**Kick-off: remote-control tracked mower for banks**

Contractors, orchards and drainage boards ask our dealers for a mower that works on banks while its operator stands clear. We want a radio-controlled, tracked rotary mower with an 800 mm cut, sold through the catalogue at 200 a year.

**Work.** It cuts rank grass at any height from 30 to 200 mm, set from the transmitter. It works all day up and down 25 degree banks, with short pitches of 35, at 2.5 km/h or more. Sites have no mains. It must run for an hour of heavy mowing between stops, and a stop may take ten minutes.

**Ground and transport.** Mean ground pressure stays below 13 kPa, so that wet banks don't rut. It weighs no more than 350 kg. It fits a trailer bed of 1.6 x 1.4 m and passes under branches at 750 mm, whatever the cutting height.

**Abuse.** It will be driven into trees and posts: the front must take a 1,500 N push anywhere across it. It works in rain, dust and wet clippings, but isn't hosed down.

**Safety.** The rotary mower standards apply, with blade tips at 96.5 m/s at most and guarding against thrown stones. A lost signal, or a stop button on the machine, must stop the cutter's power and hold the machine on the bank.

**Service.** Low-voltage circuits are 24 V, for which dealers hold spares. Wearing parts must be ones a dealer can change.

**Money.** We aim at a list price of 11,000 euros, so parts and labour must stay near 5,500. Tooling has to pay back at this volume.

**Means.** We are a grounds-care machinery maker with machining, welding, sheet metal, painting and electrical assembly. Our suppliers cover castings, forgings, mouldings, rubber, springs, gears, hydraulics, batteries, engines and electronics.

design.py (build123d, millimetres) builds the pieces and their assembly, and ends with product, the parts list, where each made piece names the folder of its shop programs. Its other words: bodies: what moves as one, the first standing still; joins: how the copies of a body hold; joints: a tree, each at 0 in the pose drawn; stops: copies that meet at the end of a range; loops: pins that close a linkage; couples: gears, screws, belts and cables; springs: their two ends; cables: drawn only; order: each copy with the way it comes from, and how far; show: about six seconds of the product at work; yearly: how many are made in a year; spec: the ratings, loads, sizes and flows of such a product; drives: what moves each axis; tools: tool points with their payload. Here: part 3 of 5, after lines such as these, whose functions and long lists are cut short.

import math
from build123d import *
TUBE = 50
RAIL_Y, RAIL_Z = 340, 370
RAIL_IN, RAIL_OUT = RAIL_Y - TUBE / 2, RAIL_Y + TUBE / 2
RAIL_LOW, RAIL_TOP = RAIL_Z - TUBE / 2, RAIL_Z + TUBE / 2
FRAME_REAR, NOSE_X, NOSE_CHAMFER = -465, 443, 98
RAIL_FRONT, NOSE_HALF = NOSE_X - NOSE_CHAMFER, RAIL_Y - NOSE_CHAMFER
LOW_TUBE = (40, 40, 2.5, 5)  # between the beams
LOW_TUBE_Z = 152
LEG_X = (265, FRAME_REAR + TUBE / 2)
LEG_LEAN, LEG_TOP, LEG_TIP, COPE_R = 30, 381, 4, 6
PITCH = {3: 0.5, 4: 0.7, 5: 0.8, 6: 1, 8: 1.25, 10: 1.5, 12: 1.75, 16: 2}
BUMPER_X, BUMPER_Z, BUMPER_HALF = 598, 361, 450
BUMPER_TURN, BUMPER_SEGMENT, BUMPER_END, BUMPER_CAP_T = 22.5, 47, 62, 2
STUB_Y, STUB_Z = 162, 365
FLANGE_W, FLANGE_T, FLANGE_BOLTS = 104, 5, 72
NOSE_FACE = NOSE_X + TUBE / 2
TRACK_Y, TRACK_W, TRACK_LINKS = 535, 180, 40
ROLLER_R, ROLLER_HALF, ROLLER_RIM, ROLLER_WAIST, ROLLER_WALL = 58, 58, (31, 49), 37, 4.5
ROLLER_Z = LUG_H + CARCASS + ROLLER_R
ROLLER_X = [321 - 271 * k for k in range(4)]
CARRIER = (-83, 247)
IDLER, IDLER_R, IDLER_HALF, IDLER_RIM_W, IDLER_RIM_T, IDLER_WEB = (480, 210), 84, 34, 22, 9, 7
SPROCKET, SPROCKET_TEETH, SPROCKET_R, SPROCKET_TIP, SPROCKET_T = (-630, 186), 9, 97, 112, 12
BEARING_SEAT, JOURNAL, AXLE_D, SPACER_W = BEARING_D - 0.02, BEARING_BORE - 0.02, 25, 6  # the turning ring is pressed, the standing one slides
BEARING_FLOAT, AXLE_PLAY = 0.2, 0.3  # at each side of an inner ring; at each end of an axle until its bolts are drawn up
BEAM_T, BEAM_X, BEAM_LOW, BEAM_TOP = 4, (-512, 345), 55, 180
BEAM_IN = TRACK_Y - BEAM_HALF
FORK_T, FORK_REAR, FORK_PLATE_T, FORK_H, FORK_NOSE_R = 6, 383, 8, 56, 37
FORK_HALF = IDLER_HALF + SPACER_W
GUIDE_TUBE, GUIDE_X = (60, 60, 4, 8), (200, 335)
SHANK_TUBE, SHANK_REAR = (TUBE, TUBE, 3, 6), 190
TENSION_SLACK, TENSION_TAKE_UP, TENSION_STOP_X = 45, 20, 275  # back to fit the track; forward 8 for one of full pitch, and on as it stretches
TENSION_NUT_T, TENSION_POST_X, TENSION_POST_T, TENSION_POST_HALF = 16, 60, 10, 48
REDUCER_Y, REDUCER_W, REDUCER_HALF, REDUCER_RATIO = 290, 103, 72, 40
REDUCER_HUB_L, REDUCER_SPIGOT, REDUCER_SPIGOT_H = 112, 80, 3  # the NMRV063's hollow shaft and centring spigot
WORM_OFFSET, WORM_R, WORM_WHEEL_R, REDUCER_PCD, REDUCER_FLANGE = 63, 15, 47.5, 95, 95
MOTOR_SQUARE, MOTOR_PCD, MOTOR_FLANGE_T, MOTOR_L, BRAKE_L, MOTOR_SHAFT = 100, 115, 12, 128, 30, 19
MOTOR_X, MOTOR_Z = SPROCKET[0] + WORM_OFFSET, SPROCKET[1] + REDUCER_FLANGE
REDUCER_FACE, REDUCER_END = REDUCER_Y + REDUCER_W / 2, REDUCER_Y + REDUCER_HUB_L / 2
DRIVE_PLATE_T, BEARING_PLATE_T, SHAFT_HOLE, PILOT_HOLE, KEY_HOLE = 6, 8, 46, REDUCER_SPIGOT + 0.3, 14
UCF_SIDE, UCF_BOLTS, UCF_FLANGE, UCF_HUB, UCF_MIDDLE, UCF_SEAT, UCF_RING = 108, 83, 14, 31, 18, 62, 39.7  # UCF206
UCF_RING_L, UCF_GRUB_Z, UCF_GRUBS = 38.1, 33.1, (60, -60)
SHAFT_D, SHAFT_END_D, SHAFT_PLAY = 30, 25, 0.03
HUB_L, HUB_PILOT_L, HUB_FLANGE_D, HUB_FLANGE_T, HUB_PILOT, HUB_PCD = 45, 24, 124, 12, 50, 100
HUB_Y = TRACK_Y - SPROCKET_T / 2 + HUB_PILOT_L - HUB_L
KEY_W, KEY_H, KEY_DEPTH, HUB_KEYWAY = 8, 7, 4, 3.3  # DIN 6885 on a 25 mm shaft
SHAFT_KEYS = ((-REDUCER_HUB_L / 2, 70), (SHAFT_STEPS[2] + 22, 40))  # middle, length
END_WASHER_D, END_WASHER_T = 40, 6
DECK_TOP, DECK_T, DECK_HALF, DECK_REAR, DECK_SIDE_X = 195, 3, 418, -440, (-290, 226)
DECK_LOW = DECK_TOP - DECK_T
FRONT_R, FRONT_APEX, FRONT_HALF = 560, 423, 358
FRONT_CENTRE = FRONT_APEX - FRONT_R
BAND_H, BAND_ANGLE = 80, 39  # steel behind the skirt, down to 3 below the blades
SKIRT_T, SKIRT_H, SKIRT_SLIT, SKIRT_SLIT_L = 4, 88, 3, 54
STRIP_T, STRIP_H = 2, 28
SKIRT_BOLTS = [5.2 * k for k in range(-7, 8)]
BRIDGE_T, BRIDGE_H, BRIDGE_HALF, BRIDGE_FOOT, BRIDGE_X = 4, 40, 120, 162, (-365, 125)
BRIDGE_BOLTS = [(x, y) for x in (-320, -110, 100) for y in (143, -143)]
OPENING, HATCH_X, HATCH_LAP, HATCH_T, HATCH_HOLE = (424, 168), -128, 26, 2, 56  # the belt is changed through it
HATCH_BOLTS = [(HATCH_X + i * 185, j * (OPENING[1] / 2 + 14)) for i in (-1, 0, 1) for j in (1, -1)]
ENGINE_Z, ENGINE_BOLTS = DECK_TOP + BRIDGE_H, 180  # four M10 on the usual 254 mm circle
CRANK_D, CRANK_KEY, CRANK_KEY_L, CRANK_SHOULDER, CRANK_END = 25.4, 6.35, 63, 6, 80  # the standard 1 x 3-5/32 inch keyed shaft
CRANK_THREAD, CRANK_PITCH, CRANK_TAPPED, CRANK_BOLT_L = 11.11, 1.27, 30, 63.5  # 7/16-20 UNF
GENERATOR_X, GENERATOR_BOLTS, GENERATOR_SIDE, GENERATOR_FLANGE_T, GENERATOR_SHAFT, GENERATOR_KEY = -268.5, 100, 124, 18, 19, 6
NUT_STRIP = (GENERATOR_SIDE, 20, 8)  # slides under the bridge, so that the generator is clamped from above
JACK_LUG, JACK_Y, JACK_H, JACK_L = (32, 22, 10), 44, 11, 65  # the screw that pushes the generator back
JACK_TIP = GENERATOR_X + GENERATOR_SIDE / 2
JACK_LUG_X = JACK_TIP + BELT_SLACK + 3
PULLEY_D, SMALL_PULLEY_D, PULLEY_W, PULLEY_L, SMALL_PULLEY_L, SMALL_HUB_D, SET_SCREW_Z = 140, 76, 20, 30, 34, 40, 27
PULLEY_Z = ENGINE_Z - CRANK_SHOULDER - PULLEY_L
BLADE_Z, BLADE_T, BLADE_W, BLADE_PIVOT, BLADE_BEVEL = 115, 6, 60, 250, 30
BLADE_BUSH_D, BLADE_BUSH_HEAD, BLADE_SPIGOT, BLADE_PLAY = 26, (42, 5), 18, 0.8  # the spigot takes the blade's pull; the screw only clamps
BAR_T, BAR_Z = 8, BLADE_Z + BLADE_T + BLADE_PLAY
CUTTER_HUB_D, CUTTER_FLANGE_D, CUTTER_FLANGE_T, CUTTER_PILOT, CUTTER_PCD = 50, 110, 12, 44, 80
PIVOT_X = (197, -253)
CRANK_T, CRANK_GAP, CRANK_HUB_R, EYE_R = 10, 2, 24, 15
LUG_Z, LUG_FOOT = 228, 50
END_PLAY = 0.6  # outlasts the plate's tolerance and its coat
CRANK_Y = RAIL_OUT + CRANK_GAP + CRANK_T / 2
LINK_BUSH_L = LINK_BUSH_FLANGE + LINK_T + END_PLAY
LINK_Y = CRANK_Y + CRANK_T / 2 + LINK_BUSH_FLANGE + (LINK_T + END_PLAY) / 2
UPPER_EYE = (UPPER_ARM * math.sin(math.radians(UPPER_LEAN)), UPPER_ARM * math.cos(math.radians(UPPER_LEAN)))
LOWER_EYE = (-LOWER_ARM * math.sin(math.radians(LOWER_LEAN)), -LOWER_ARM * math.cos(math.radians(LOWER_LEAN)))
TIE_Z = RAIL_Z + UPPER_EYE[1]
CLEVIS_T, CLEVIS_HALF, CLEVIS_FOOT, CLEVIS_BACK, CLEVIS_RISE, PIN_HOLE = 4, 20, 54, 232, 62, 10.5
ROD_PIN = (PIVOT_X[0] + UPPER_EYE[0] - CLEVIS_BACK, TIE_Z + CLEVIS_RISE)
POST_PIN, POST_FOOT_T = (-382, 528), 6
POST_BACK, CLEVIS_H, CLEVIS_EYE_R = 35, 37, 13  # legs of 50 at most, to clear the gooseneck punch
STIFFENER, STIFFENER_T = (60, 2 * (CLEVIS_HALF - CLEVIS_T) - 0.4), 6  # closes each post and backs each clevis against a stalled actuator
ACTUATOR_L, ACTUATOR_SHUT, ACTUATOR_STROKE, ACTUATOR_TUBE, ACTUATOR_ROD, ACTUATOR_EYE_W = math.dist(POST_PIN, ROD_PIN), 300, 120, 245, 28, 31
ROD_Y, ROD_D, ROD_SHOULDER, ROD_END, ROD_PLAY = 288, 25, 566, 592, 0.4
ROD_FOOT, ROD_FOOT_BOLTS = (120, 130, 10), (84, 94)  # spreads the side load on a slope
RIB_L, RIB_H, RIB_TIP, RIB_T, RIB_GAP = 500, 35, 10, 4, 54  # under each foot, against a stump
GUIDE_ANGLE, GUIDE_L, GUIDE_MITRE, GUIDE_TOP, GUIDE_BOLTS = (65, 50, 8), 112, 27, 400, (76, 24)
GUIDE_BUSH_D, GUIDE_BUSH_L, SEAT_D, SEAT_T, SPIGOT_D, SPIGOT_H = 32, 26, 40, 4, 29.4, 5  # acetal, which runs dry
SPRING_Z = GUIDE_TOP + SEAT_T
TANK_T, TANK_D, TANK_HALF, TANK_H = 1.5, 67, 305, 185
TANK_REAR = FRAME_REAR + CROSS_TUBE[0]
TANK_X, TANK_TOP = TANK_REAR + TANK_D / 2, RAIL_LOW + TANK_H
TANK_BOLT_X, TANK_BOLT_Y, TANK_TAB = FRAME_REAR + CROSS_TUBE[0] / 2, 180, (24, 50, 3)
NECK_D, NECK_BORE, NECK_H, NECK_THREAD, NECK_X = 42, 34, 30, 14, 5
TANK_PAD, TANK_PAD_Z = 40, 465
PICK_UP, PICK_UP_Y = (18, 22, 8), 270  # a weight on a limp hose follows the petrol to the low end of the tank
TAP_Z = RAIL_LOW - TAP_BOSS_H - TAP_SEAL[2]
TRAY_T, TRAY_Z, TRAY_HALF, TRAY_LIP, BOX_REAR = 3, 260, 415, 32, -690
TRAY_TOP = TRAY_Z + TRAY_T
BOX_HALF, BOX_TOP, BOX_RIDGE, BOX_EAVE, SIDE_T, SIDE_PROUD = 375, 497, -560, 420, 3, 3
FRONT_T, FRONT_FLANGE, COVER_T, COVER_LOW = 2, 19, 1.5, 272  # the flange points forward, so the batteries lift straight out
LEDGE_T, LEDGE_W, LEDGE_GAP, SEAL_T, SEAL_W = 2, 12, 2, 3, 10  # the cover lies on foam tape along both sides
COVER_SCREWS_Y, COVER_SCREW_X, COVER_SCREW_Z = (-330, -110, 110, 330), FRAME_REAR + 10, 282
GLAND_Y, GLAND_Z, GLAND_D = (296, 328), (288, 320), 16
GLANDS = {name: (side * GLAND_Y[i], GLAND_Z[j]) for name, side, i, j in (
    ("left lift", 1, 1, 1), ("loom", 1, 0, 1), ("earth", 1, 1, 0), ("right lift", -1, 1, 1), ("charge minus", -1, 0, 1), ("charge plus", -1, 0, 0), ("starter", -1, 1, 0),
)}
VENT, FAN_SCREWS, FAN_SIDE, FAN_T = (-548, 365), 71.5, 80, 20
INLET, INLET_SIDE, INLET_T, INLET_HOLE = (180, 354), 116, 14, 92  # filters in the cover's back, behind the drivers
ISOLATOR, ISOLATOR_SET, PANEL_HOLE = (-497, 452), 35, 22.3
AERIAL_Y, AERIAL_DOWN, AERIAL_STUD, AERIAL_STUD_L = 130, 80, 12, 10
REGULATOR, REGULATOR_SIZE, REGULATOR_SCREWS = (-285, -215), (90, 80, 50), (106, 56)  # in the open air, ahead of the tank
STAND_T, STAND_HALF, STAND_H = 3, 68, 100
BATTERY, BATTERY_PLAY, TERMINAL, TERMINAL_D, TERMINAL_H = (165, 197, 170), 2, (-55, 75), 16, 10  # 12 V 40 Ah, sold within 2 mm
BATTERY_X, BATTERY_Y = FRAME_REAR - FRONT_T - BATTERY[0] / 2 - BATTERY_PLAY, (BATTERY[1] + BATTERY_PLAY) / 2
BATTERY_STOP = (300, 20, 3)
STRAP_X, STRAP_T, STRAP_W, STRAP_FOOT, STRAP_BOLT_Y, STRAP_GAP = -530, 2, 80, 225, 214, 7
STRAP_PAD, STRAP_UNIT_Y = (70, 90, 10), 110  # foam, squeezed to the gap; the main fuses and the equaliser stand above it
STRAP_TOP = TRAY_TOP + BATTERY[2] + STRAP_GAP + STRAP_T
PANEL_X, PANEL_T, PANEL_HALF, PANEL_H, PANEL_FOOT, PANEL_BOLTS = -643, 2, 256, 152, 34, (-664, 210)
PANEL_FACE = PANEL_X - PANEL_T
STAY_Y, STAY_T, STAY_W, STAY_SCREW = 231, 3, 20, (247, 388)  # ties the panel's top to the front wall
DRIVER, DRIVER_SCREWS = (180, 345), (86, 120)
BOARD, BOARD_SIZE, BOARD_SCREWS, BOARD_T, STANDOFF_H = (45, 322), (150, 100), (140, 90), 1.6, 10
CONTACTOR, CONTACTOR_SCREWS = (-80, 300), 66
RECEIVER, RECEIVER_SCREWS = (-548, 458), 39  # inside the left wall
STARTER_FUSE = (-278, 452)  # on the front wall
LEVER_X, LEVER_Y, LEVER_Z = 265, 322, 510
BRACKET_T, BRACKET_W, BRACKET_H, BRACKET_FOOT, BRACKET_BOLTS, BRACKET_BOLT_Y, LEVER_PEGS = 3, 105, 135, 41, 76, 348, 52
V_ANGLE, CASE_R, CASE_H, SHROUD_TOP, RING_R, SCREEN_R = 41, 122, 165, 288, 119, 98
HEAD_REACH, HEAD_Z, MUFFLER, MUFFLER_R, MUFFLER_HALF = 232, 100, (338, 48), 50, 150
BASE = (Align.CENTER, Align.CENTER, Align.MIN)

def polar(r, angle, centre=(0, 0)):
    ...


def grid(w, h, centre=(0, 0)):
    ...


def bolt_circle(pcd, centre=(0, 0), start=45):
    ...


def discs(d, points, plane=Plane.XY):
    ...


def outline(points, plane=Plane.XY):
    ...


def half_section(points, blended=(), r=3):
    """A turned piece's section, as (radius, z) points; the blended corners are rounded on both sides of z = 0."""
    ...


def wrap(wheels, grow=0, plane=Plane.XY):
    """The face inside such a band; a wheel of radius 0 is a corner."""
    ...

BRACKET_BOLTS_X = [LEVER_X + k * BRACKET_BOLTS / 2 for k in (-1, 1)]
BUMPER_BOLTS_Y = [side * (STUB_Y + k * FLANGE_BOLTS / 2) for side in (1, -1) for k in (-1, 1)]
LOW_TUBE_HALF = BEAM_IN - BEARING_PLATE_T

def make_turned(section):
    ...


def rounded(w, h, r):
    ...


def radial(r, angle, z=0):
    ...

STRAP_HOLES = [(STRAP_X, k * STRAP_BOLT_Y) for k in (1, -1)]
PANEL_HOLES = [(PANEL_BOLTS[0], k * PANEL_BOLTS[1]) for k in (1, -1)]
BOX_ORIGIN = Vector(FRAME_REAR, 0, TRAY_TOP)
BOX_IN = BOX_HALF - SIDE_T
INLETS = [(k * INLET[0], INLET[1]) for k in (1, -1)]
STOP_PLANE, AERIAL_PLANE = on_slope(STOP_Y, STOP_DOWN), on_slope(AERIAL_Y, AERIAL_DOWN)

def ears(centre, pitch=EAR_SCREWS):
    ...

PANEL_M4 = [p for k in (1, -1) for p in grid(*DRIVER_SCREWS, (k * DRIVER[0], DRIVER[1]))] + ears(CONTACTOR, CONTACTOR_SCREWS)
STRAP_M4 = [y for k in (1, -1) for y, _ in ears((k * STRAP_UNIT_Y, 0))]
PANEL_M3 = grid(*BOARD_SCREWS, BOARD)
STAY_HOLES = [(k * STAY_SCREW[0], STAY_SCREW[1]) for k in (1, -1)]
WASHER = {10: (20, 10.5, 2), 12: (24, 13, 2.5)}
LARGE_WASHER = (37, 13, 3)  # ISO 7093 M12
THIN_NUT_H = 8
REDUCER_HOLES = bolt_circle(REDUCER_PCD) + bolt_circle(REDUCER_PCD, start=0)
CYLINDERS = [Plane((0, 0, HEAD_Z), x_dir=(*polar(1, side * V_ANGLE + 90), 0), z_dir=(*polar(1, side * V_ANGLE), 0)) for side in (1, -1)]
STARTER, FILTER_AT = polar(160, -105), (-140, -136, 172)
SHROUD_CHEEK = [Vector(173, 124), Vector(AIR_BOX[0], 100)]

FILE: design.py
def make_air_filter():
    """Louvres that shed rain, on a collar with four catches; the mat behind them is left out"""
    side, catch = INLET_HOLE / 2 - 0.2, -COVER_T - 0.1
    barb = [(side - 0.5, catch), (side + 0.7, catch), (side, catch - 4), (side - 0.5, catch - 4)]
    with BuildPart() as vent:
        extrude(rounded(INLET_SIDE, INLET_SIDE, 5), amount=INLET_T)
        chamfer(vent.edges().group_by(Axis.Z)[-1], 3)
        extrude(rounded(2 * side, 2 * side, 2), amount=catch - 4)
        extrude(rounded(2 * side - 2.4, 2 * side - 2.4, 1), amount=INLET_T - 6, both=True, mode=Mode.SUBTRACT)
        for k in range(-3, 5):
            low = 11 * k - 7
            extrude(outline([(low, INLET_T - 6), (low + 9, INLET_T - 6), (low + 3, INLET_T), (low - 6, INLET_T)], Plane.YZ), amount=side - 2, both=True, mode=Mode.SUBTRACT)
        for way in (1, -1):
            for y in (-20, 20):
                extrude(outline([(way * x, z) for x, z in barb], Plane.XZ.offset(y)), amount=5, both=True)
    return vent.part


def make_fan():
    with BuildPart() as fan:
        extrude(rounded(FAN_SIDE, FAN_SIDE, 4), amount=FAN_T)
        with BuildSketch():
            Circle(38.2)
            Circle(17.5, mode=Mode.SUBTRACT)
            with PolarLocations(28, 7):
                Rectangle(24, 3, mode=Mode.SUBTRACT)
            add(discs(4.3, grid(FAN_SCREWS, FAN_SCREWS)))
        extrude(amount=FAN_T, mode=Mode.SUBTRACT)
    return fan.part


def make_isolator_body():
    """Its shoulder seats on the inside of the wall at z = 0."""
    with BuildPart() as body:
        revolve(half_section([(0, -38), (19, -38), (19, 0), (11, 0), (11, 14), (5.05, 14), (5.05, -1.3), (7.6, -1.3), (7.6, -4.7), (5.05, -4.7), (5.05, -6), (0, -6)]), Axis.Z)
        with Locations(Location((0, 0, -4), (0, 0, ISOLATOR_SET + 90))):  # the way in for the key's bayonet pins, at off
            Box(15, 3.4, 20, align=BASE, mode=Mode.SUBTRACT)
        extrude(discs(8, [(0, -10), (0, 10)], Plane.XY.offset(-38)), amount=-12)
    return body.part


def make_isolator_key():
    with BuildPart() as key:
        extrude(discs(10, [(0, 0)], Plane.XY.offset(-6)), amount=28)
        extrude(discs(3, [(0, -3)], Plane.YZ), amount=7, both=True)
        extrude(Plane.XY.offset(16) * wrap([(-20, 0, 5), (0, -7, 0), (20, 0, 5), (0, 7, 0)]), amount=16)
    return key.part


def make_panel_nut():
    with BuildPart() as nut:
        Cylinder(14.5, 6, align=BASE)
        with PolarLocations(14.5, 12):
            Cylinder(1.45, 12, mode=Mode.SUBTRACT)
        Cylinder(11, 12, mode=Mode.SUBTRACT)
    return nut.part


STOP_GUARD_T = 2


def make_stop_guard():
    with BuildPart() as guard:
        revolve(half_section([(11.15, 0), (28, 0), (33, 44), (30.5, 44), (26, STOP_GUARD_T), (11.15, STOP_GUARD_T)]), Axis.Z)
        extrude(discs(44, [(0, 42)], Plane.YZ), amount=40, both=True, mode=Mode.SUBTRACT)
    return guard.part


def make_stop_body():
    return make_turned([(0, -13), (11, -13), (11, 0), (14.75, 0), (14.75, 10), (13.75, 11), (9.15, 11), (9.15, 5), (0, 5)])


def make_stop_head():
    return make_turned([(0, 10.2), (9.1, 10.2), (9.1, 20), (20, 20), (20, 29), (17, 35), (10, 39), (0, 39)])


def make_stop_contacts():
    with BuildPart() as contacts:
        extrude(Plane.XY.offset(-13) * rounded(29.5, 29.5, 2), amount=-6)
        extrude(Plane.XY.offset(-19) * rounded(20, 38, 1), amount=-28)
    return contacts.part


# ---- Where the copies stand. Pairs are listed left side first.

UP, DOWN, LEFT, RIGHT, FORE, AFT = (0, 0, 1), (0, 0, -1), (0, 1, 0), (0, -1, 0), (1, 0, 0), (-1, 0, 0)


def at(x, y, z, facing=UP, along=None):
    """The piece's origin at a point, with its Z facing one way and its X along another."""
    return Location(Plane((x, y, z), x_dir=along or (LEFT if facing in (FORE, AFT) else FORE), z_dir=facing))


def heading(x, y, z, angle):
    return Location((x, y, z), (0, 0, angle))


def upright(x, y, z, angle=0):
    """A plate in side view: its X forward, raised by the angle, and its Y up."""
    return at(x, y, z, RIGHT) * Rot(0, 0, angle)


def both(places, flip="y"):
    """Left-hand places, then their twins on the right, for a piece that is symmetric along its own axis flip."""
    twin = lambda v, axis="": Vector(v.X, -v.Y, v.Z) * (-1 if axis == flip else 1)
    return [*places, *[Location(Plane(twin(p.origin), x_dir=twin(p.x_dir, "x"), z_dir=twin(p.z_dir, "z"))) for p in map(Plane, places)]]


def each_end(wheels, reach, inward=False):
    """Outer and inner end of each wheel's axle."""
    return both([at(x, TRACK_Y + k * reach, z, (0, -k if inward else k, 0)) for x, z in wheels for k in (1, -1)])


ROLLERS = [(x, ROLLER_Z) for x in ROLLER_X] + [CARRIER]
BUMPER_JOINTS = [(BUMPER_X, BUMPER_HALF)]
for step, length in enumerate((BUMPER_SEGMENT, BUMPER_SEGMENT, BUMPER_END), 1):
    BUMPER_JOINTS.append(polar(length, 90 + step * BUMPER_TURN, BUMPER_JOINTS[-1]))
BUMPER_RUNS = [heading(*joint, BUMPER_Z, 90 + step * BUMPER_TURN) * Rot(180, 0, 0) for step, joint in enumerate(BUMPER_JOINTS[:3], 1)]
LEG_WAY = polar(1, LEG_LEAN - 90)
LEG_START = polar(LEG_TIP, LEG_LEAN - 90, polar(-TUBE / 2, LEG_LEAN, (RAIL_OUT, LEG_TOP)))

UPPER_PINS = [(x + UPPER_EYE[0], TIE_Z) for x in PIVOT_X]
LOWER_PINS = [(x + LOWER_EYE[0], RAIL_Z + LOWER_EYE[1]) for x in PIVOT_X]
LUG_PINS = [(x, LUG_Z) for x in PIVOT_X]
LINK_PINS = [pin for crank in zip(UPPER_PINS, LOWER_PINS, LUG_PINS) for pin in crank]
HANGER_ANGLE = math.degrees(math.atan2(LUG_Z - LOWER_PINS[0][1], -LOWER_EYE[0]))
ACTUATOR_ANGLE = math.degrees(math.atan2(ROD_PIN[1] - POST_PIN[1], ROD_PIN[0] - POST_PIN[0]))
ACTUATORS = [Location((POST_PIN[0], side * LINK_Y, POST_PIN[1]), (0, -ACTUATOR_ANGLE, 0)) * Rot(90 - 90 * side, 0, 0) for side in (1, -1)]  # one type, turned over on the right
CRANK_FACE, PIVOT_END = CRANK_Y + CRANK_T / 2, RAIL_OUT + CRANK_GAP + CRANK_T + END_PLAY
ON_ENGINE, ON_BOX, ON_TANK = Pos(0, 0, ENGINE_Z), Pos(BOX_ORIGIN), Pos(TANK_X, 0, RAIL_LOW)
DECK_FRONT = Pos(FRONT_CENTRE, 0, DECK_LOW)
SHAFT = at(SPROCKET[0], REDUCER_END, SPROCKET[1], LEFT, UP)
BEARING_RINGS = both([SHAFT * Pos(0, 0, BEAM_IN - REDUCER_END + UCF_MIDDLE - 15.9)])
BLADES = [heading(*polar(BLADE_PIVOT, a), BLADE_Z, a) for a in (0, 180)]
LEVER_AT = at(LEVER_X, LEVER_Y + BRACKET_T, LEVER_Z, LEFT)
STOP = STOP_PLANE.location
ISOLATOR_AT = at(ISOLATOR[0], BOX_IN, ISOLATOR[1], LEFT)
on_panel = lambda y, z, rise=0: at(PANEL_FACE - rise, y, z, AFT, RIGHT)
on_strap = lambda y, rise=0: at(STRAP_X, y, STRAP_TOP + rise, UP, LEFT)
STAND_TOP = DECK_TOP + STAND_H
CHEEK_NORMAL = (SHROUD_CHEEK[0] - SHROUD_CHEEK[1]).cross(Vector(UP)).normalized()
TAP = at(TANK_X, 0, TAP_Z, DOWN, RIGHT)

PLACES = {
    # Frame
    "Left rail": [at(FRAME_REAR, RAIL_Y, RAIL_Z)],
    "Right rail": [at(FRAME_REAR, -RAIL_Y, RAIL_Z)],
    "Nose corner": both([heading(RAIL_FRONT, RAIL_Y, RAIL_Z, -45)], "z"),
    "Nose bar": [heading(NOSE_X, NOSE_HALF, RAIL_Z, -90)],
    "Cross tube": [heading(TANK_BOLT_X, RAIL_IN, RAIL_Z, -90)],
    "Low tube": [heading(FRAME_REAR - LOW_TUBE[0] / 2, LOW_TUBE_HALF, LOW_TUBE_Z, -90)],
    "Leg": both([at(x, *LEG_START, FORE, (0, *LEG_WAY)) for x in LEG_X], "z"),
    "Crush tube": both([at(x, RAIL_IN, RAIL_Z, LEFT) for x in PIVOT_X]),
    "Bolt sleeve": both([at(x, RAIL_IN, z, LEFT) for x, z in grid(*GUIDE_BOLTS, (0, RAIL_Z))]) + [at(x, BRACKET_BOLT_Y, RAIL_LOW) for x in BRACKET_BOLTS_X] + both([at(TANK_BOLT_X, TANK_BOLT_Y, RAIL_LOW)]),
    "Bumper sleeve": [at(NOSE_FACE - TUBE, y, RAIL_Z, FORE) for y in BUMPER_BOLTS_Y],
    "Track beam": both([at(0, TRACK_Y, BEAM_TOP)]),
    "Carrier bracket": both([at(CARRIER[0], TRACK_Y, BEAM_TOP)]),
    "Fork guide": both([at(GUIDE_X[0], TRACK_Y, IDLER[1])]),
    "Tension post": both([at(TENSION_POST_X + TENSION_POST_T / 2, TRACK_Y, IDLER[1], FORE)], "x"),
    "Gusset": both(
        [upright(TENSION_POST_X + TENSION_POST_T, TRACK_Y + k * (TENSION_POST_HALF - 8), BEAM_TOP) for k in (1, -1)]
        + [at(GUIDE_X[1] - 10, TRACK_Y + k * GUIDE_TUBE[0] / 2, BEAM_TOP, (-k, 0, 0), UP) for k in (1, -1)], "z",
    ),
    "Bearing plate": both([upright(SPROCKET[0], BEAM_IN - BEARING_PLATE_T / 2, SPROCKET[1])], "z"),
    "Gearbox plate": both([upright(SPROCKET[0], REDUCER_FACE + DRIVE_PLATE_T / 2, SPROCKET[1])], "z"),
    "Post foot": both([at(POST_PIN[0] - 22, RAIL_OUT + 1, RAIL_TOP + POST_FOOT_T / 2)]),
    "Actuator post": both([at(POST_PIN[0], LINK_Y, POST_PIN[1])]),
    "Stiffener": both([at(POST_PIN[0] - STIFFENER_T, LINK_Y, RAIL_TOP + POST_FOOT_T + STIFFENER[0] / 2, FORE, UP), at(ROD_PIN[0], LINK_Y, ROD_PIN[1] - CLEVIS_H - STIFFENER_T / 2)]),
    "Panel stay": both([at(PANEL_X, *STAY_SCREW)], "z"),
    "Tray": [ON_BOX],
    "Box front": [ON_BOX],
    "Battery stop": [at(BATTERY_X - (BATTERY[0] + BATTERY_STOP[2]) / 2 - BATTERY_PLAY, 0, TRAY_TOP + BATTERY_STOP[1] / 2, FORE)],
    "Left box side": [upright(FRAME_REAR, BOX_HALF - SIDE_T / 2, TRAY_TOP)],
    "Right box side": [upright(FRAME_REAR, SIDE_T / 2 - BOX_HALF, TRAY_TOP)],
    **{name: both([at(FRAME_REAR, BOX_IN - LEDGE_W / 2, TRAY_TOP)]) for name in ("Cover ledge", "Cover seal")},
    "Floor seal": both([at(MOTOR_X, REDUCER_Y, TRAY_TOP)]),
    # Bumper
    "Bumper bar": [heading(BUMPER_X, BUMPER_HALF, BUMPER_Z, -90)],
    "Bumper segment": both(BUMPER_RUNS[:2], "z"),
    "Bumper end": both(BUMPER_RUNS[2:], "z"),
    "Bumper cap": both([at(BUMPER_JOINTS[3][0] - BUMPER_CAP_T / 2, BUMPER_JOINTS[3][1], BUMPER_Z, FORE)]),
    "Bumper stub": both([at(NOSE_FACE + FLANGE_T, STUB_Y, STUB_Z)]),
    "Bumper flange": both([at(NOSE_FACE + FLANGE_T / 2, STUB_Y, RAIL_Z, FORE)]),
    "Bumper bolt": [at(NOSE_FACE + FLANGE_T, y, RAIL_Z, FORE) for y in BUMPER_BOLTS_Y],
    "Bumper nut": [at(NOSE_FACE - TUBE, y, RAIL_Z, AFT) for y in BUMPER_BOLTS_Y],
    # Running gear
    "Track": both([at(0, TRACK_Y, 0)]),
    "Roller": both([at(x, TRACK_Y, z, LEFT) for x, z in ROLLERS]),
    "Roller axle": both([at(x, TRACK_Y, z, LEFT) for x, z in ROLLERS]),
    "Idler": both([at(IDLER[0], TRACK_Y, IDLER[1], LEFT)]),
    "Idler axle": both([at(IDLER[0], TRACK_Y, IDLER[1], LEFT)]),
    "Fork arm": both([upright(IDLER[0], TRACK_Y + k * (FORK_HALF + FORK_T / 2), IDLER[1]) for k in (1, -1)], "z"),
    "Fork plate": both([at(FORK_REAR + FORK_PLATE_T / 2, TRACK_Y, IDLER[1], FORE)]),
    "Fork shank": both([at(SHANK_REAR, TRACK_Y, IDLER[1])]),
    "Tension nut": both([at(SHANK_REAR - TENSION_NUT_T / 2, TRACK_Y, IDLER[1], FORE)]),
    "Tension screw": both([at(TENSION_POST_X - END_PLAY, TRACK_Y, IDLER[1], AFT)]),
    "Tension lock nut": both([at(SHANK_REAR - TENSION_NUT_T, TRACK_Y, IDLER[1], AFT)]),
    "Thrust nut": both([at(TENSION_POST_X + TENSION_POST_T + k * THIN_NUT_H, TRACK_Y, IDLER[1], FORE) for k in (0, 1)]),
    "Fork stop pin": both([at(TENSION_STOP_X, TRACK_Y + GUIDE_TUBE[0] / 2, IDLER[1], LEFT)]),
    "Fork stop nut": both([at(TENSION_STOP_X, TRACK_Y - GUIDE_TUBE[0] / 2, IDLER[1], RIGHT)]),
    # Track drives
    "Reducer housing": both([at(SPROCKET[0], REDUCER_Y, SPROCKET[1])]),
    "Worm wheel": both([SHAFT * Pos(0, 0, -REDUCER_HUB_L / 2)]),
    "Worm": both([at(MOTOR_X, REDUCER_Y, SPROCKET[1])]),
    "Reducer bolt": both([at(x, REDUCER_FACE + DRIVE_PLATE_T, z, LEFT) for x, z in bolt_circle(REDUCER_PCD, SPROCKET, 0)]),
    "Motor stator": both([at(MOTOR_X, REDUCER_Y, MOTOR_Z)]),
    "Motor rotor": both([at(MOTOR_X, REDUCER_Y, MOTOR_Z)]),
    "Motor brake": both([at(MOTOR_X, REDUCER_Y, MOTOR_Z + MOTOR_L)]),
    "Motor screw": both([at(x, y, MOTOR_Z + MOTOR_FLANGE_T) for x, y in bolt_circle(MOTOR_PCD, (MOTOR_X, REDUCER_Y))]),
    "Drive shaft": both([SHAFT]),
    "Reducer key": both([SHAFT * Pos(SHAFT_END_D / 2 - KEY_DEPTH, 0, SHAFT_KEYS[0][0])]),
    "Hub key": both([SHAFT * Pos(SHAFT_END_D / 2 - KEY_DEPTH, 0, SHAFT_KEYS[1][0])]),
    "Flange bearing housing": both([at(SPROCKET[0], BEAM_IN, SPROCKET[1], LEFT)]),
    "Flange bearing ring": BEARING_RINGS,
    "Grub screw": [p * radial((SHAFT_D - SHAFT_PLAY) / 2 + 5, angle, UCF_GRUB_Z).location for p in BEARING_RINGS for angle in UCF_GRUBS],
    "Flange bearing bolt": both([at(x, BEAM_IN + UCF_FLANGE, z, LEFT) for x, z in grid(UCF_BOLTS, UCF_BOLTS, SPROCKET)]),
    "Flange bearing nut": both([at(x, LOW_TUBE_HALF, z, RIGHT) for x, z in grid(UCF_BOLTS, UCF_BOLTS, SPROCKET)]),
    "Sprocket hub": both([at(SPROCKET[0], HUB_Y + HUB_L, SPROCKET[1], RIGHT, UP)]),
    "Sprocket": both([at(SPROCKET[0], TRACK_Y, SPROCKET[1], LEFT)]),
    "Sprocket bolt": both([at(x, TRACK_Y + SPROCKET_T / 2, z, LEFT) for x, z in bolt_circle(HUB_PCD, SPROCKET)]),
    "End washer": both([at(SPROCKET[0], HUB_Y + HUB_L + END_WASHER_T / 2, SPROCKET[1], LEFT), SHAFT * Pos(0, 0, -REDUCER_HUB_L - END_WASHER_T / 2)]) + [at(0, 0, BAR_Z - END_WASHER_T / 2)],
    "Shaft bolt": both([at(SPROCKET[0], HUB_Y + HUB_L + END_WASHER_T, SPROCKET[1], LEFT), at(SPROCKET[0], REDUCER_END - REDUCER_HUB_L - END_WASHER_T, SPROCKET[1], RIGHT)]),
    # Deck
    "Deck top": [at(0, 0, DECK_TOP - DECK_T / 2)],
    "Deck wall": [at(0, 0, DECK_LOW)],
    "Deck band": [DECK_FRONT],
    "Deck cheek": both([DECK_FRONT * Rot(0, 0, BAND_ANGLE) * upright(FRONT_R, DECK_T / 2, 0)], "z"),
    "Deck rib": both([upright(0, ROD_Y + k * RIB_GAP / 2, DECK_LOW) for k in (1, -1)], "z"),
    "Regulator stand": [at(*REGULATOR, STAND_TOP)],
    "Skirt": [DECK_FRONT],
    "Skirt strip": [DECK_FRONT],
    "Skirt bolt": [DECK_FRONT * radial(FRONT_R + SKIRT_T + STRIP_T, a, -STRIP_H / 2).location for a in SKIRT_BOLTS],
    "Skirt nut": [DECK_FRONT * radial(FRONT_R - DECK_T - 0.05, a, -STRIP_H / 2).location * Rot(180, 0, 0) for a in SKIRT_BOLTS],
    "Deck lug": both([upright(x, CRANK_Y, z) for x, z in LUG_PINS], "z"),
    "Belt hatch": [at(HATCH_X, 0, DECK_LOW - HATCH_T / 2)],
    "Hatch nut": [at(x, y, DECK_TOP) for x, y in HATCH_BOLTS],
    "Hatch bolt": [at(x, y, DECK_LOW - HATCH_T, DOWN) for x, y in HATCH_BOLTS],
    "Engine bridge": [at(0, 0, DECK_TOP)],
    "Bridge end": [at(x, 0, DECK_TOP, FORE) for x in (BRIDGE_X[0] + 4, BRIDGE_X[1] - 4)],
    "Bridge bolt": [at(x, y, DECK_LOW, DOWN) for x, y in BRIDGE_BOLTS],
    "Bridge nut": [at(x, y, DECK_TOP + BRIDGE_T) for x, y in BRIDGE_BOLTS],
    # Engine, generator and cutter
    **{name: [ON_ENGINE] for name in ("Engine crankcase", "Engine crankshaft", "Engine shroud", "Engine ring", "Engine screen", "Engine air box", "Engine muffler", "Engine control plate", "Engine fuel hose")},
    "Engine valve cover": [ON_ENGINE * plane.offset(HEAD_REACH).location for plane in CYLINDERS],
    "Engine lifting eye": [heading(*polar(HEAD_REACH - 3, side * V_ANGLE), ENGINE_Z + HEAD_Z + 56, side * V_ANGLE + 90) for side in (1, -1)],
    "Engine shroud bolt": both([ON_ENGINE * at(*(SHROUD_CHEEK[0] * 0.3 + SHROUD_CHEEK[1] * 0.7 + (0, 0, CASE_H + 16)), CHEEK_NORMAL, UP)]),
    "Engine muffler guard": [upright(MUFFLER[0], 0, ENGINE_Z + MUFFLER[1])],
    "Starter boot": [heading(*polar(36, -70, STARTER), ENGINE_Z + 70, -70) * Pos(8, 0, 0)],
    "Fuel filter": [ON_ENGINE * at(*FILTER_AT, FORE)],
    "Engine bolt": [at(x, y, ENGINE_Z - BRIDGE_T, DOWN) for x, y in grid(ENGINE_BOLTS, ENGINE_BOLTS)],
    "Crank key": [at(CRANK_D / 2 - 0.015 - CRANK_KEY / 2, 0, ENGINE_Z - CRANK_SHOULDER - 5 - CRANK_KEY_L / 2)],
    "Engine pulley": [at(0, 0, PULLEY_Z)],
    "Generator stator": [at(GENERATOR_X, 0, ENGINE_Z)],
    "Generator rotor": [heading(GENERATOR_X, 0, ENGINE_Z, 90)],
    "Generator bolt": [at(x, y, ENGINE_Z + GENERATOR_FLANGE_T) for x, y in grid(GENERATOR_BOLTS, GENERATOR_BOLTS, (GENERATOR_X, 0))],
    "Nut strip": both([at(GENERATOR_X, GENERATOR_BOLTS / 2, ENGINE_Z - BRIDGE_T - NUT_STRIP[2] / 2)]),
    **{name: [at(x, JACK_Y, ENGINE_Z + JACK_H, FORE)] for name, x in (("Jack lug", JACK_LUG_X + JACK_LUG[2] / 2), ("Jack nut", JACK_LUG_X + JACK_LUG[2]), ("Jack screw", JACK_TIP + JACK_L))},
    "Generator pulley": [heading(GENERATOR_X, 0, PULLEY_Z, 90)],
    "Pulley set screw": [at(GENERATOR_X + GENERATOR_SHAFT / 2 + 10, 0, PULLEY_Z + SET_SCREW_Z, FORE)],
    "Belt": [at(0, 0, PULLEY_Z + PULLEY_W / 2)],
    "Cutter hub": [at(0, 0, BAR_Z)],
    "Cutter bar": [at(0, 0, BAR_Z + BAR_T / 2)],
    "Cutter bar bolt": [at(x, y, BAR_Z, DOWN) for x, y in bolt_circle(CUTTER_PCD)],
    "Crank bolt": [at(0, 0, BAR_Z - END_WASHER_T, DOWN)],
    "Blade": BLADES,
    "Blade bush": [p * Pos(0, 0, -BLADE_BUSH_HEAD[1]) for p in BLADES],
    "Blade bolt": [p * at(0, 0, -BLADE_BUSH_HEAD[1], DOWN) for p in BLADES],
    "Blade nut": [p * Pos(0, 0, BAR_Z + BAR_T - BLADE_Z) for p in BLADES],
    # Lift
    "Rod foot": both([at(0, ROD_Y, DECK_TOP + ROD_FOOT[2] / 2)]),
    "Guide rod": both([at(0, ROD_Y, DECK_TOP)]),
    "Rod foot bolt": both([at(x, y, DECK_TOP + ROD_FOOT[2]) for x, y in grid(*ROD_FOOT_BOLTS, (0, ROD_Y))]),
    "Rod foot nut": both([at(x, y, DECK_LOW, DOWN) for x, y in grid(*ROD_FOOT_BOLTS, (0, ROD_Y))]),
    "Guide bracket": both([at(0, RAIL_IN, GUIDE_TOP, DOWN)], "x"),
    "Guide bush": both([at(0, ROD_Y, GUIDE_TOP)]),
    "Guide bolt": both([at(x, RAIL_OUT, z, LEFT) for x, z in grid(*GUIDE_BOLTS, (0, RAIL_Z))]),
    "Guide nut": both([at(x, RAIL_IN - GUIDE_ANGLE[2], z, RIGHT) for x, z in grid(*GUIDE_BOLTS, (0, RAIL_Z))]),
    "Lift spring": both([at(0, ROD_Y, SPRING_Z)]),
    "Spring cap": both([at(0, ROD_Y, ROD_SHOULDER)]),
    "Spring nut": both([at(0, ROD_Y, ROD_SHOULDER + SEAT_T)]),
    "Crank": both([upright(x, CRANK_Y, RAIL_Z) for x in PIVOT_X], "z"),
    "Pivot bush": both([at(x, RAIL_OUT + CRANK_GAP, RAIL_Z, LEFT) for x in PIVOT_X]),
    "Pivot sleeve": both([at(x, RAIL_OUT, RAIL_Z, LEFT) for x in PIVOT_X]),
    "Pivot washer": both([at(x, PIVOT_END, RAIL_Z, LEFT) for x in PIVOT_X]),
    "Pivot bolt": both([at(x, PIVOT_END + LARGE_WASHER[2], RAIL_Z, LEFT) for x in PIVOT_X]),
    "Pivot nut washer": both([at(x, RAIL_IN, RAIL_Z, RIGHT) for x in PIVOT_X]),
    "Pivot nut": both([at(x, RAIL_IN - WASHER[12][2], RAIL_Z, RIGHT) for x in PIVOT_X]),
    "Hanger": both([upright(x, LINK_Y, z, HANGER_ANGLE) for x, z in LOWER_PINS], "z"),
    "Tie bar": both([upright(UPPER_PINS[1][0], LINK_Y, TIE_Z)], "z"),
    "Clevis": both([at(ROD_PIN[0], LINK_Y, ROD_PIN[1] - CLEVIS_H)]),
    "Link bush": both([at(x, CRANK_FACE, z, LEFT) for x, z in LINK_PINS]),
    "Link washer": both([at(x, CRANK_FACE + LINK_BUSH_L, z, LEFT) for x, z in LINK_PINS]),
    "Link bolt": both([at(x, CRANK_FACE + LINK_BUSH_L + WASHER[10][2], z, LEFT) for x, z in LINK_PINS]),
    **{name: ACTUATORS for name in ("Actuator housing", "Actuator tube", "Actuator wiper", "Actuator motor", "Actuator end cap")},
    "Actuator rod": [p * Pos(ACTUATOR_L, 0, 0) for p in ACTUATORS],
    "Actuator pin": both([at(x, LINK_Y + CLEVIS_HALF, z, LEFT) for x, z in (POST_PIN, ROD_PIN)]),
    "Actuator nut": both([at(x, LINK_Y - CLEVIS_HALF, z, RIGHT) for x, z in (POST_PIN, ROD_PIN)]),
    # Tank
    "Tank front": [ON_TANK],
    "Tank back": [ON_TANK],
    "Tank end": both([upright(TANK_X, TANK_HALF - TANK_T / 2, RAIL_LOW + TANK_H / 2)]),
    "Tank tab": both([at(TANK_REAR - TANK_TAB[0] / 2, TANK_BOLT_Y, RAIL_TOP + TANK_TAB[2] / 2)]),
    "Tank neck": [at(TANK_X + NECK_X, 0, TANK_TOP)],
    "Tap boss": [at(TANK_X, 0, RAIL_LOW, DOWN)],
    "Fuel cap": [at(TANK_X + NECK_X, 0, TANK_TOP + NECK_H)],
    "Tap seal": [at(TANK_X, 0, TAP_Z)],
    **{name: [TAP] for name in ("Fuel tap", "Fuel tap plug")},
    "Fuel pick-up": [at(TANK_X, PICK_UP_Y, RAIL_LOW + TANK_T + PICK_UP[0] / 2, LEFT)],
    "Tank nut": both([at(TANK_BOLT_X, TANK_BOLT_Y, RAIL_TOP + TANK_TAB[2])]),
    "Tank bolt": both([at(TANK_BOLT_X, TANK_BOLT_Y, RAIL_LOW, DOWN)]),
    "Tank pad": both([at(FRAME_REAR, TANK_BOLT_Y, TANK_PAD_Z, FORE)]),
    # Levers
    "Lever bracket": [at(LEVER_X, LEVER_Y, RAIL_TOP)],
    "Bracket bolt": [at(x, BRACKET_BOLT_Y, RAIL_TOP + BRACKET_T) for x in BRACKET_BOLTS_X],
    "Bracket nut": [at(x, BRACKET_BOLT_Y, RAIL_LOW, DOWN) for x in BRACKET_BOLTS_X],
    "Lever housing": [LEVER_AT],
    "Lever": [LEVER_AT],
    "Lever bolt": [at(LEVER_X, LEVER_Y, LEVER_Z, RIGHT)],
    # Electrics
    "Box cover": [ON_BOX],
    "Clinch nut": [at(COVER_SCREW_X, y, BOX_TOP - COVER_T - FRONT_T, DOWN) for y in COVER_SCREWS_Y] + [at(BOX_REAR + TRAY_T, y, COVER_SCREW_Z, FORE) for y in COVER_SCREWS_Y] + [at(x, y, TRAY_TOP + PANEL_T) for x, y in PANEL_HOLES],
    "Panel nut": [at(FRAME_REAR, y, z, FORE) for y, z in ears(STARTER_FUSE)] + [at(PANEL_X + STAY_T, y, z, FORE) for y, z in STAY_HOLES] + [at(STRAP_X, y, STRAP_TOP - STRAP_T, DOWN) for y in STRAP_M4] + [at(PANEL_X, y, z, FORE) for y, z in PANEL_M4],
    "Cover screw": [at(COVER_SCREW_X, y, BOX_TOP) for y in COVER_SCREWS_Y] + [at(BOX_REAR - COVER_T, y, COVER_SCREW_Z, AFT) for y in COVER_SCREWS_Y],
    "Battery": both([at(BATTERY_X, BATTERY_Y, TRAY_TOP)]),
    "Battery strap": [at(STRAP_X, 0, TRAY_TOP)],
    "Strap pad": both([at(STRAP_X, STRAP_UNIT_Y, STRAP_TOP - STRAP_T, DOWN)]),
    "Electrics panel": [ON_BOX],
    "Strap bolt": [at(x, y, TRAY_TOP + STRAP_T) for x, y in STRAP_HOLES],
    "Strap nut": [at(x, y, TRAY_Z, DOWN) for x, y in STRAP_HOLES],
    "Panel foot screw": [at(x, y, TRAY_Z, DOWN) for x, y in PANEL_HOLES],
    "Motor driver": [on_panel(k * DRIVER[0], DRIVER[1]) for k in (1, -1)],
    "Contactor": [on_panel(*CONTACTOR)],
    "Receiver": [at(RECEIVER[0], BOX_IN, RECEIVER[1], RIGHT)],
    "Receiver screw": [at(x, BOX_HALF, z, LEFT) for x, z in ears(RECEIVER, RECEIVER_SCREWS)],
    "Receiver nut": [at(x, BOX_IN - 3, z, RIGHT) for x, z in ears(RECEIVER, RECEIVER_SCREWS)],
    "Aerial": [AERIAL_PLANE.location],
    "Aerial nut": [AERIAL_PLANE.location * at(0, 0, -COVER_T, DOWN)],
    "Air filter": [at(BOX_REAR - COVER_T, y, z, AFT, RIGHT) for y, z in INLETS],
    "Equaliser": [on_strap(STRAP_UNIT_Y)],
    "Fuse holder": [on_strap(-STRAP_UNIT_Y), at(FRAME_REAR - FRONT_T, *STARTER_FUSE, AFT)],
    "Panel screw": [at(FRAME_REAR - FRONT_T - 3, y, z, AFT) for y, z in ears(STARTER_FUSE)] + [on_panel(y, z) for y, z in STAY_HOLES] + [on_strap(y, 3) for y in STRAP_M4] + [on_panel(y, z, 3) for y, z in PANEL_M4],
    "Standoff": [on_panel(y, z, -PANEL_T) for y, z in PANEL_M3],
    "Control board": [on_panel(*BOARD, STANDOFF_H)],
    "Board screw": [on_panel(y, z, STANDOFF_H + BOARD_T) for y, z in PANEL_M3],
    "Regulator": [at(*REGULATOR, STAND_TOP)],
    "Regulator screw": [at(x, y, STAND_TOP + 3) for x, y in grid(*REGULATOR_SCREWS, REGULATOR)],
    "Regulator nut": [at(x, y, STAND_TOP - STAND_T, DOWN) for x, y in grid(*REGULATOR_SCREWS, REGULATOR)],
    "Gland": [at(FRAME_REAR, y, z, FORE) for y, z in GLANDS.values()],
    "Gland nut": [at(FRAME_REAR - FRONT_T, y, z, AFT) for y, z in GLANDS.values()],
    "Fan": both([at(VENT[0], BOX_IN, VENT[1], RIGHT)]),
    "Fan screw": both([at(x, BOX_HALF, z, LEFT) for x, z in grid(FAN_SCREWS, FAN_SCREWS, VENT)]),
    "Fan nut": both([at(x, BOX_IN - FAN_T, z, RIGHT) for x, z in grid(FAN_SCREWS, FAN_SCREWS, VENT)]),
    "Isolator body": [ISOLATOR_AT],
    "Isolator key": [ISOLATOR_AT * Rot(0, 0, ISOLATOR_SET)],
    "Isolator nut": [ISOLATOR_AT * Pos(0, 0, SIDE_T)],
    "Stop guard": [STOP],
    **{name: [STOP * Pos(0, 0, STOP_GUARD_T)] for name in ("Stop body", "Stop head", "Stop contacts")},
    "Stop nut": [STOP * at(0, 0, -COVER_T, DOWN)],
}
for name, wheels, half, wall in (("Roller", ROLLERS, ROLLER_HALF, BEAM_T), ("Idler", [IDLER], IDLER_HALF, FORK_T)):
    for part, places in (
        ("Bearing inner ring", each_end(wheels, half, inward=True)),
        ("Bearing outer ring", each_end(wheels, half, inward=True)),
        ("Axle spacer", each_end(wheels, half + BEARING_FLOAT)),
        ("Axle bolt", each_end(wheels, half + SPACER_W + wall)),
    ):
        PLACES.setdefault(part, []).extend(places)


def placed(name, shape):
    return [place * shape for place in PLACES[name]]


# ---- The product

SIDES = {"left": 1, "right": -1}
ENDS = ("front", "rear")
BLACK, ZINC, MILD = "black paint", "zinc steel", "mild steel S235"


def copies(*names, side=None):
    """The copies of these pieces; with a side, that half of each."""
    found = []
    for name in names:
        every = [f"{name}-{k + 1}" for k in range(len(PLACES[name]))]
        half = len(every) // 2
        found += every if side is None else every[:half] if side == "left" else every[half : 2 * half]
    return found


def one(name, side=None, k=0):
    return copies(name, side=side)[k]

def wheel_ends(name, side, k):
    """The outer and inner copy on wheel k of a side: four bottom rollers, the carrier, the idler."""
    right = side == "right"
    first = 2 * (k + right * len(ROLLERS)) if k < len(ROLLERS) else 4 * len(ROLLERS) + 2 * right
    return copies(name)[first : first + 2]


def wheel(side, k):
    return (one("Roller", side, k), one("Roller axle", side, k)) if k < len(ROLLERS) else (one("Idler", side), one("Idler axle", side))


def link_pin(side, k):
    return [one(name, side, k) for name in ("Link bush", "Link washer", "Link bolt")]


IDLER_K = len(ROLLERS)
WHEEL_NAMES = ["roller 1", "roller 2", "roller 3", "roller 4", "carrier roller", "idler"]
AXLE_PARTS = ("Bearing inner ring", "Axle spacer", "Axle bolt")

MADE = {
    (MILD, BLACK): [
        "Left rail", "Right rail", "Nose corner", "Nose bar", "Cross tube", "Low tube", "Leg", "Crush tube", "Bolt sleeve", "Bumper sleeve", "Track beam", "Carrier bracket", "Fork guide", "Tension post",
        "Bearing plate", "Gearbox plate", "Post foot", "Actuator post", "Tray", "Battery stop", "Bumper bar", "Bumper segment", "Bumper end", "Bumper cap", "Bumper stub", "Bumper flange",
        "Fork arm", "Fork plate", "Fork shank", "Tension nut", "Deck top", "Deck wall", "Deck band", "Skirt strip", "Deck lug", "Engine bridge", "Bridge end", "Guide bracket",
        "Crank", "Hanger", "Tie bar", "Clevis", "Tank tab", "Tank neck", "Tap boss", "Lever bracket", "Left box side", "Right box side", "Gusset", "Stiffener", "Panel stay", "Belt hatch",
        "Deck cheek", "Deck rib", "Regulator stand", "Jack lug", "Cover ledge",
    ],
    (MILD, ZINC): ["Nut strip"],
    ("steel DC01", BLACK): ["Box front", "Box cover", "Tank front", "Tank back", "Tank end", "Battery strap"],
    ("galvanised steel DX51D", ZINC): ["Electrics panel"],
    ("structural steel S355", BLACK): ["Rod foot"],
    ("structural steel S355", ZINC): ["Guide rod", "End washer", "Cutter bar"],
    ("steel C45", BLACK): ["Sprocket"],
    ("steel C45", ZINC): ["Sprocket hub", "Drive shaft", "Cutter hub", "Roller axle", "Idler axle"],
    ("free-cutting steel 11SMnPb30", ZINC): ["Axle spacer", "Pivot sleeve", "Spring cap"],
    ("alloy steel 42CrMo4", "blackened steel"): ["Blade bush"],
    ("wear steel 450 HB", BLACK): ["Blade"],
    ("ductile iron", ZINC): ["Roller", "Idler"],
    ("aluminium 6061-T6", "aluminium"): ["Engine pulley", "Generator pulley"],
    ("phosphor bronze", "bronze"): ["Pivot bush", "Link bush"],
    ("acetal (POM)", "black plastic"): ["Guide bush"],
    ("foam", "black rubber"): ["Floor seal"],
    ("spring steel", ZINC): ["Lift spring"],
    ("rubber NR", "#3a3a3c rubber"): ["Skirt"],
    ("FR4", "green plastic"): ["Control board"],
}
STANDARD = {
    "CLINCH M4": ["Panel nut"],
    "CLINCH M5": ["Clinch nut"],
    "CLINCH M6": ["Tank nut", "Hatch nut"],
    "ISO7040 M10": ["Bumper nut", "Flange bearing nut", "Bridge nut", "Rod foot nut"],
    "ISO7040 M12": ["Pivot nut"],
    "ISO7040 M16": ["Spring nut"],
    "ISO10511 M4": ["Fan nut", "Receiver nut"],
    "ISO7040 M5": ["Regulator nut"],
    "ISO7040 M6": ["Skirt nut", "Strap nut"],
    "ISO7040 M8": ["Fork stop nut", "Guide nut", "Actuator nut", "Bracket nut"],
    "ISO10642 M12x35": ["Blade bolt"],  # class 10.9
    "ISO4017 M10x20": ["Bridge bolt", "Link bolt"],
    "ISO4017 M10x30": ["Rod foot bolt"],
    "ISO4017 M10x35": ["Flange bearing bolt"],
    "ISO4017 M10x70": ["Bumper bolt"],
    "ISO4017 M12x90": ["Pivot bolt"],
    "ISO4017 M16x150": ["Tension screw"],
    "ISO4017 M6x16": ["Strap bolt"],
    "ISO4017 M6x20": ["Skirt bolt"],
    "ISO4017 M8x65": ["Bracket bolt", "Jack screw"],
    "ISO4017 M8x70": ["Guide bolt"],
    "ISO4026 M6x10": ["Pulley set screw"],
    "ISO4026 M6x5": ["Grub screw"],
    "ISO4035 M16": ["Thrust nut", "Tension lock nut"],
    "ISO4035 M8": ["Jack nut"],
    "ISO4762 M8x20": ["Reducer bolt"],
    "ISO4762 M8x25": ["Motor screw"],
    "ISO4762 M8x30": ["Generator bolt"],
    "ISO7045 M3x6": ["Board screw"],
    "ISO7089 M10": ["Link washer"],
    "ISO7089 M12": ["Pivot nut washer"],
    "ISO7380 M4x14": ["Receiver screw"],
    "ISO7380 M4x30": ["Fan screw"],
    "ISO7380 M4x8": ["Panel screw"],
    "ISO7380 M5x10": ["Cover screw", "Panel foot screw"],
    "ISO7380 M5x16": ["Regulator screw"],
    "STANDOFF M3x12": ["Standoff"],
}
# Bolts in tapped holes have serrated flanges, and through bolts nylon-insert nuts.
LOCKING_BOLTS = {
    "Axle bolt": (12, 20), "Shaft bolt": (12, 25), "Sprocket bolt": (10, 25), "Engine bolt": (10, 25), "Cutter bar bolt": (10, 20),
    "Lever bolt": (8, 16), "Hatch bolt": (6, 12), "Tank bolt": (6, 60),
}
PINS = {"Actuator pin": 2 * CLEVIS_HALF, "Fork stop pin": GUIDE_TUBE[0]}  # their nuts seat on the shoulder, and squeeze nothing


def thread(d, start, end, male=False, pitch=None):
    return {"male": male, "d": d, "pitch": pitch or PITCH[d], "from": list(start), "to": list(end)}


# Each unit as it is sold, and its parts: (material, finish, grams).
UNITS = {
    "vertical-shaft V-twin petrol engine 764 cc, governor set and sealed at 2200 rpm (11.1 kW), 12 V electric start, 12 V choke solenoid, keyed shaft 25.4 x 80 tapped 7/16-20 UNF, with muffler, fuel pump, fuel solenoid and filter": {
        "Engine crankcase": ("aluminium", "#343436 paint", 21000), "Engine crankshaft": ("steel", "blackened steel", 11000),
        "Engine shroud": ("PP", "#45433f plastic", 1100), "Engine ring": ("PP", "#dc2f3a plastic", 120), "Engine screen": ("PA6", "#2b2a2a plastic", 90),
        "Engine air box": ("PP", "#45433f plastic", 800), "Engine valve cover": ("aluminium", "#d4d2cd paint", 250), "Engine muffler": ("steel", "#262624 paint", 2400),
        "Engine muffler guard": ("steel", "#33322d paint", 550), "Engine control plate": ("steel", ZINC, 150), "Engine lifting eye": ("steel", ZINC, 20), "Starter boot": ("rubber", "red rubber", 15),
        "Engine fuel hose": ("rubber NBR", "#55555a rubber", 50), "Fuel filter": ("PA6", "white plastic", 25), "Engine shroud bolt": ("steel", ZINC, 6),
    },
    "permanent-magnet generator 28 V, 2 kW at 4000 rpm, keyed shaft 19 mm": {"Generator stator": ("aluminium and copper", "#38393c paint", 4200), "Generator rotor": ("steel", "bright steel", 1900)},
    "sealed deep-groove ball bearing 6204-2RS C3, 20 x 47 x 14": {"Bearing inner ring": ("bearing steel 100Cr6", "bright steel", 36), "Bearing outer ring": ("bearing steel 100Cr6", "bright steel", 70)},
    "rubber track 180 x 72 x 40 with steel links and cords": {"Track": ("rubber", "#4d4b49 rubber", 19500)},
    "worm gearbox reducer NMRV063, 40:1, hollow shaft 25 x 112, spigot 80": {"Reducer housing": ("aluminium", BLACK, 3300), "Worm wheel": ("bronze", "bronze", 1800), "Worm": ("steel", "bright steel", 700)},
    "brushless motor 24 V, 1000 W, 3000 rpm, with Hall sensors and spring brake": {"Motor stator": ("aluminium and copper", BLACK, 2900), "Motor rotor": ("steel", "bright steel", 1400), "Motor brake": ("steel", BLACK, 800)},
    "four-bolt flange bearing UCF206 for a 30 mm shaft": {"Flange bearing housing": ("cast iron", BLACK, 960), "Flange bearing ring": ("bearing steel 100Cr6", "bright steel", 140)},
    f"electric linear actuator 24 V, 2500 N, 10 mm/s, stroke {ACTUATOR_STROKE}, with adjustable end switches and Hall sensor, IP65": {
        "Actuator housing": ("aluminium", "#38383b paint", 600), "Actuator tube": ("aluminium", "aluminium", 220), "Actuator wiper": ("PA6", "black plastic", 15),
        "Actuator motor": ("steel", "#47464c paint", 710), "Actuator end cap": ("aluminium", "aluminium", 40), "Actuator rod": ("stainless steel", "chrome", 450),
    },
    "cogged V-belt AX, 13 x 8, inside length 850": {"Belt": ("rubber", "black rubber", 92)},
    "shaft key 8 x 7 x 70, round ends, DIN 6885": {"Reducer key": ("steel", "bright steel", 30)},
    "shaft key 8 x 7 x 40, round ends, DIN 6885": {"Hub key": ("steel", "bright steel", 17)},
    "parallel key 1/4 inch square x 63, steel C45": {"Crank key": ("steel", "bright steel", 19)},
    "serrated hex flange bolt 7/16-20 UNF x 2 1/2 inch, grade 8, zinc plated": {"Crank bolt": ("steel", ZINC, 66)},
    "all-metal locking flange nut M12, class 10, zinc plated, DIN 6927": {"Blade nut": ("steel", ZINC, 22)},
    "large or penny washer ISO7093 M12, 37 x 3, zinc steel": {"Pivot washer": ("steel", ZINC, 22)},
    "vented fuel cap M42 x 2 with roll-over valve": {"Fuel cap": ("aluminium", "#3fb0e0 paint", 70)},
    "fuel tap M10 x 1.5 for 6 mm hose, with an inlet barb": {"Fuel tap": ("brass", "chrome", 44), "Fuel tap plug": ("brass", "chrome", 16)},
    "weighted fuel pick-up with strainer, for 5 mm hose": {"Fuel pick-up": ("brass", "brass", 44)},
    "bonded seal M10, 10.7 x 16 x 1.5, nitrile, 400 bar": {"Tap seal": ("steel", ZINC, 1)},
    "self-adhesive rubber pad 40 x 40 x 25, NBR": {"Tank pad": ("rubber NBR", "black rubber", 48)},
    "self-adhesive EPDM foam pad 90 x 70 x 10": {"Strap pad": ("foam", "black rubber", 9)},
    "self-adhesive EPDM foam tape 10 x 3, 370 long": {"Cover seal": ("foam", "black rubber", 2)},
    "hand throttle lever with friction disc": {"Lever housing": ("aluminium", "#8d8d88 paint", 190), "Lever": ("PA6", "#3a3a38 plastic", 70)},
    "sealed lead-acid battery 12 V, 40 Ah": {"Battery": ("lead and ABS", "#303236 plastic", 12200)},
    "brushless motor driver 24 V, 50 A, 100 A peak, with enable input, brake and fan outputs": {"Motor driver": ("aluminium", "aluminium", 520)},
    "DC contactor 24 V coil, 200 A": {"Contactor": ("PA6", "black plastic", 300)},
    "radio receiver 2.4 GHz, 10 channels on one serial line, 5 V, with fail-safe, aerial socket and its paired hand-held transmitter": {"Receiver": ("ABS", "black plastic", 25)},  # the operator carries the transmitter
    "low dome aerial 2.4 GHz, IP67, stud M12 x 1, with coaxial lead": {"Aerial": ("ABS", "black plastic", 40), "Aerial nut": ("brass", "chrome", 2)},
    "covered fuse holder 32 V, 200 A, two MIDI and two blade fuses on one bus": {"Fuse holder": ("PA6", "black plastic", 190)},
    "battery equaliser 2 x 12 V, 5 A": {"Equaliser": ("ABS", "black plastic", 200)},
    "three-phase MOSFET rectifier regulator 28 V, 75 A, 40 W loss, insulated return, potted": {"Regulator": ("aluminium", "aluminium", 620)},
    "black nylon cable gland with dome nut and locknut, thread M16 x 1.5, for 5 to 10 mm cable": {"Gland": ("PA6", "black plastic", 6.4), "Gland nut": ("PA6", "black plastic", 1.3)},
    "axial fan 80 x 80 x 20, 24 V, 4 W, 75 m3/h, IP55": {"Fan": ("PBT", "black plastic", 85)},  # both blow out
    "snap-in louvred air filter 116 x 116 with mat, cut-out 92, IP54": {"Air filter": ("ABS", "black plastic", 100)},
    "battery isolator switch 24 V, 200 A, with key": {"Isolator body": ("PA6", "black plastic", 110), "Isolator key": ("PA6", "red plastic", 10), "Isolator nut": ("PA6", "black plastic", 4)},
    "emergency stop switch, 22 mm, red mushroom head, two NC contacts": {"Stop body": ("PA6", "black plastic", 14), "Stop head": ("PA6", "red plastic", 14), "Stop contacts": ("PA6", "grey plastic", 28), "Stop nut": ("PA6", "grey plastic", 4)},
    "guard collar for a 22 mm emergency stop button": {"Stop guard": ("PA6", "#f2c81e plastic", 22)},
}
THREADS = {
    "Engine crankcase": [thread(10, (*p, 0), (*p, 28)) for p in grid(ENGINE_BOLTS, ENGINE_BOLTS)],
    "Engine crankshaft": [thread(CRANK_THREAD, (0, 0, -CRANK_END), (0, 0, CRANK_TAPPED - CRANK_END), pitch=CRANK_PITCH)],
    "Crank bolt": [thread(CRANK_THREAD, (0, 0, 30 - CRANK_BOLT_L), (0, 0, -CRANK_BOLT_L), True, CRANK_PITCH)],
    "Blade nut": [thread(12, (0, 0, 0), (0, 0, 12))],
    "Aerial": [thread(AERIAL_STUD, (0, 0, 0), (0, 0, -AERIAL_STUD_L), True, 1)],
    "Aerial nut": [thread(AERIAL_STUD, (0, 0, 0), (0, 0, 2.5), pitch=1)],
    "Reducer housing": [thread(8, (*p, REDUCER_FLANGE), (*p, REDUCER_FLANGE - 14)) for p in bolt_circle(MOTOR_PCD, (WORM_OFFSET, 0))]
    + [thread(8, (x, k * REDUCER_W / 2, z), (x, k * (REDUCER_W / 2 - 16), z)) for x, z in REDUCER_HOLES for k in (1, -1)],
    "Flange bearing ring": [thread(6, *[(*polar(d / 2, angle), UCF_GRUB_Z) for d in (UCF_RING, SHAFT_D)]) for angle in UCF_GRUBS],
    "Tension nut": [thread(16, (0, 0, -TENSION_NUT_T / 2), (0, 0, TENSION_NUT_T / 2))],
    "Lever housing": [thread(8, (0, 0, 0), (0, 0, 16))],
    "Gland": [thread(GLAND_D, (0, 0, 0), (0, 0, -7), True, 1.5)],
    "Gland nut": [thread(GLAND_D, (0, 0, 0), (0, 0, 5), pitch=1.5)],
    **{name: [thread(d, (0, 0, -2 * PITCH[d]), (0, 0, -length), True)] for name, (d, length) in LOCKING_BOLTS.items()},
    **{name: [thread(8, (0, 0, -length), (0, 0, -length - 13), True)] for name, length in PINS.items()},
    "Fuel cap": [thread(NECK_D, (0, 0, 2 - NECK_THREAD), (0, 0, 0), pitch=2)],
    "Tank neck": [thread(NECK_D, (0, 0, NECK_H), (0, 0, NECK_H - NECK_THREAD), True, 2)],
    "Fuel tap": [thread(10, (0, 0, 0), (0, 0, -12), True)],
    "Isolator body": [thread(22, (0, 0, 0), (0, 0, 14), True, 1.5)],
    "Stop body": [thread(22, (0, 0, -13), (0, 0, -0.5), True, 1.5)],
    **{name: [thread(22, (0, 0, 0), (0, 0, 6), pitch=1.5)] for name in ("Isolator nut", "Stop nut")},
}
YELLOW = ("Axle bolt", "Skirt bolt", "Pivot bolt", "Link bolt")

PIECES = {name: {"folder": name.lower().replace(" ", "_"), "material": material, "finish": finish} for (material, finish), names in MADE.items() for name in names}
PIECES |= {name: {"bought": size} for size, names in STANDARD.items() for name in names}
PIECES |= {name: {"bought": f"serrated hex flange bolt M{d} x {length}, class 8.8, zinc plated, DIN 6921", "material": "steel, class 8.8", "finish": ZINC} for name, (d, length) in LOCKING_BOLTS.items()}
PIECES |= {name: {"bought": f"shoulder screw 10 x {length}, M8, ISO 7379, 12.9, zinc flake", "material": "alloy steel 12.9", "finish": ZINC} for name, length in PINS.items()}
PIECES |= {name: {"bought": unit, "material": m, "finish": f, "grams": g} for unit, parts in UNITS.items() for name, (m, f, g) in parts.items()}
for name, threads in THREADS.items():
    PIECES[name]["threads"] = threads
for name in YELLOW:
    PIECES[name]["finish"] = "brass"
ENGINE_PARTS = list(next(iter(UNITS.values())))
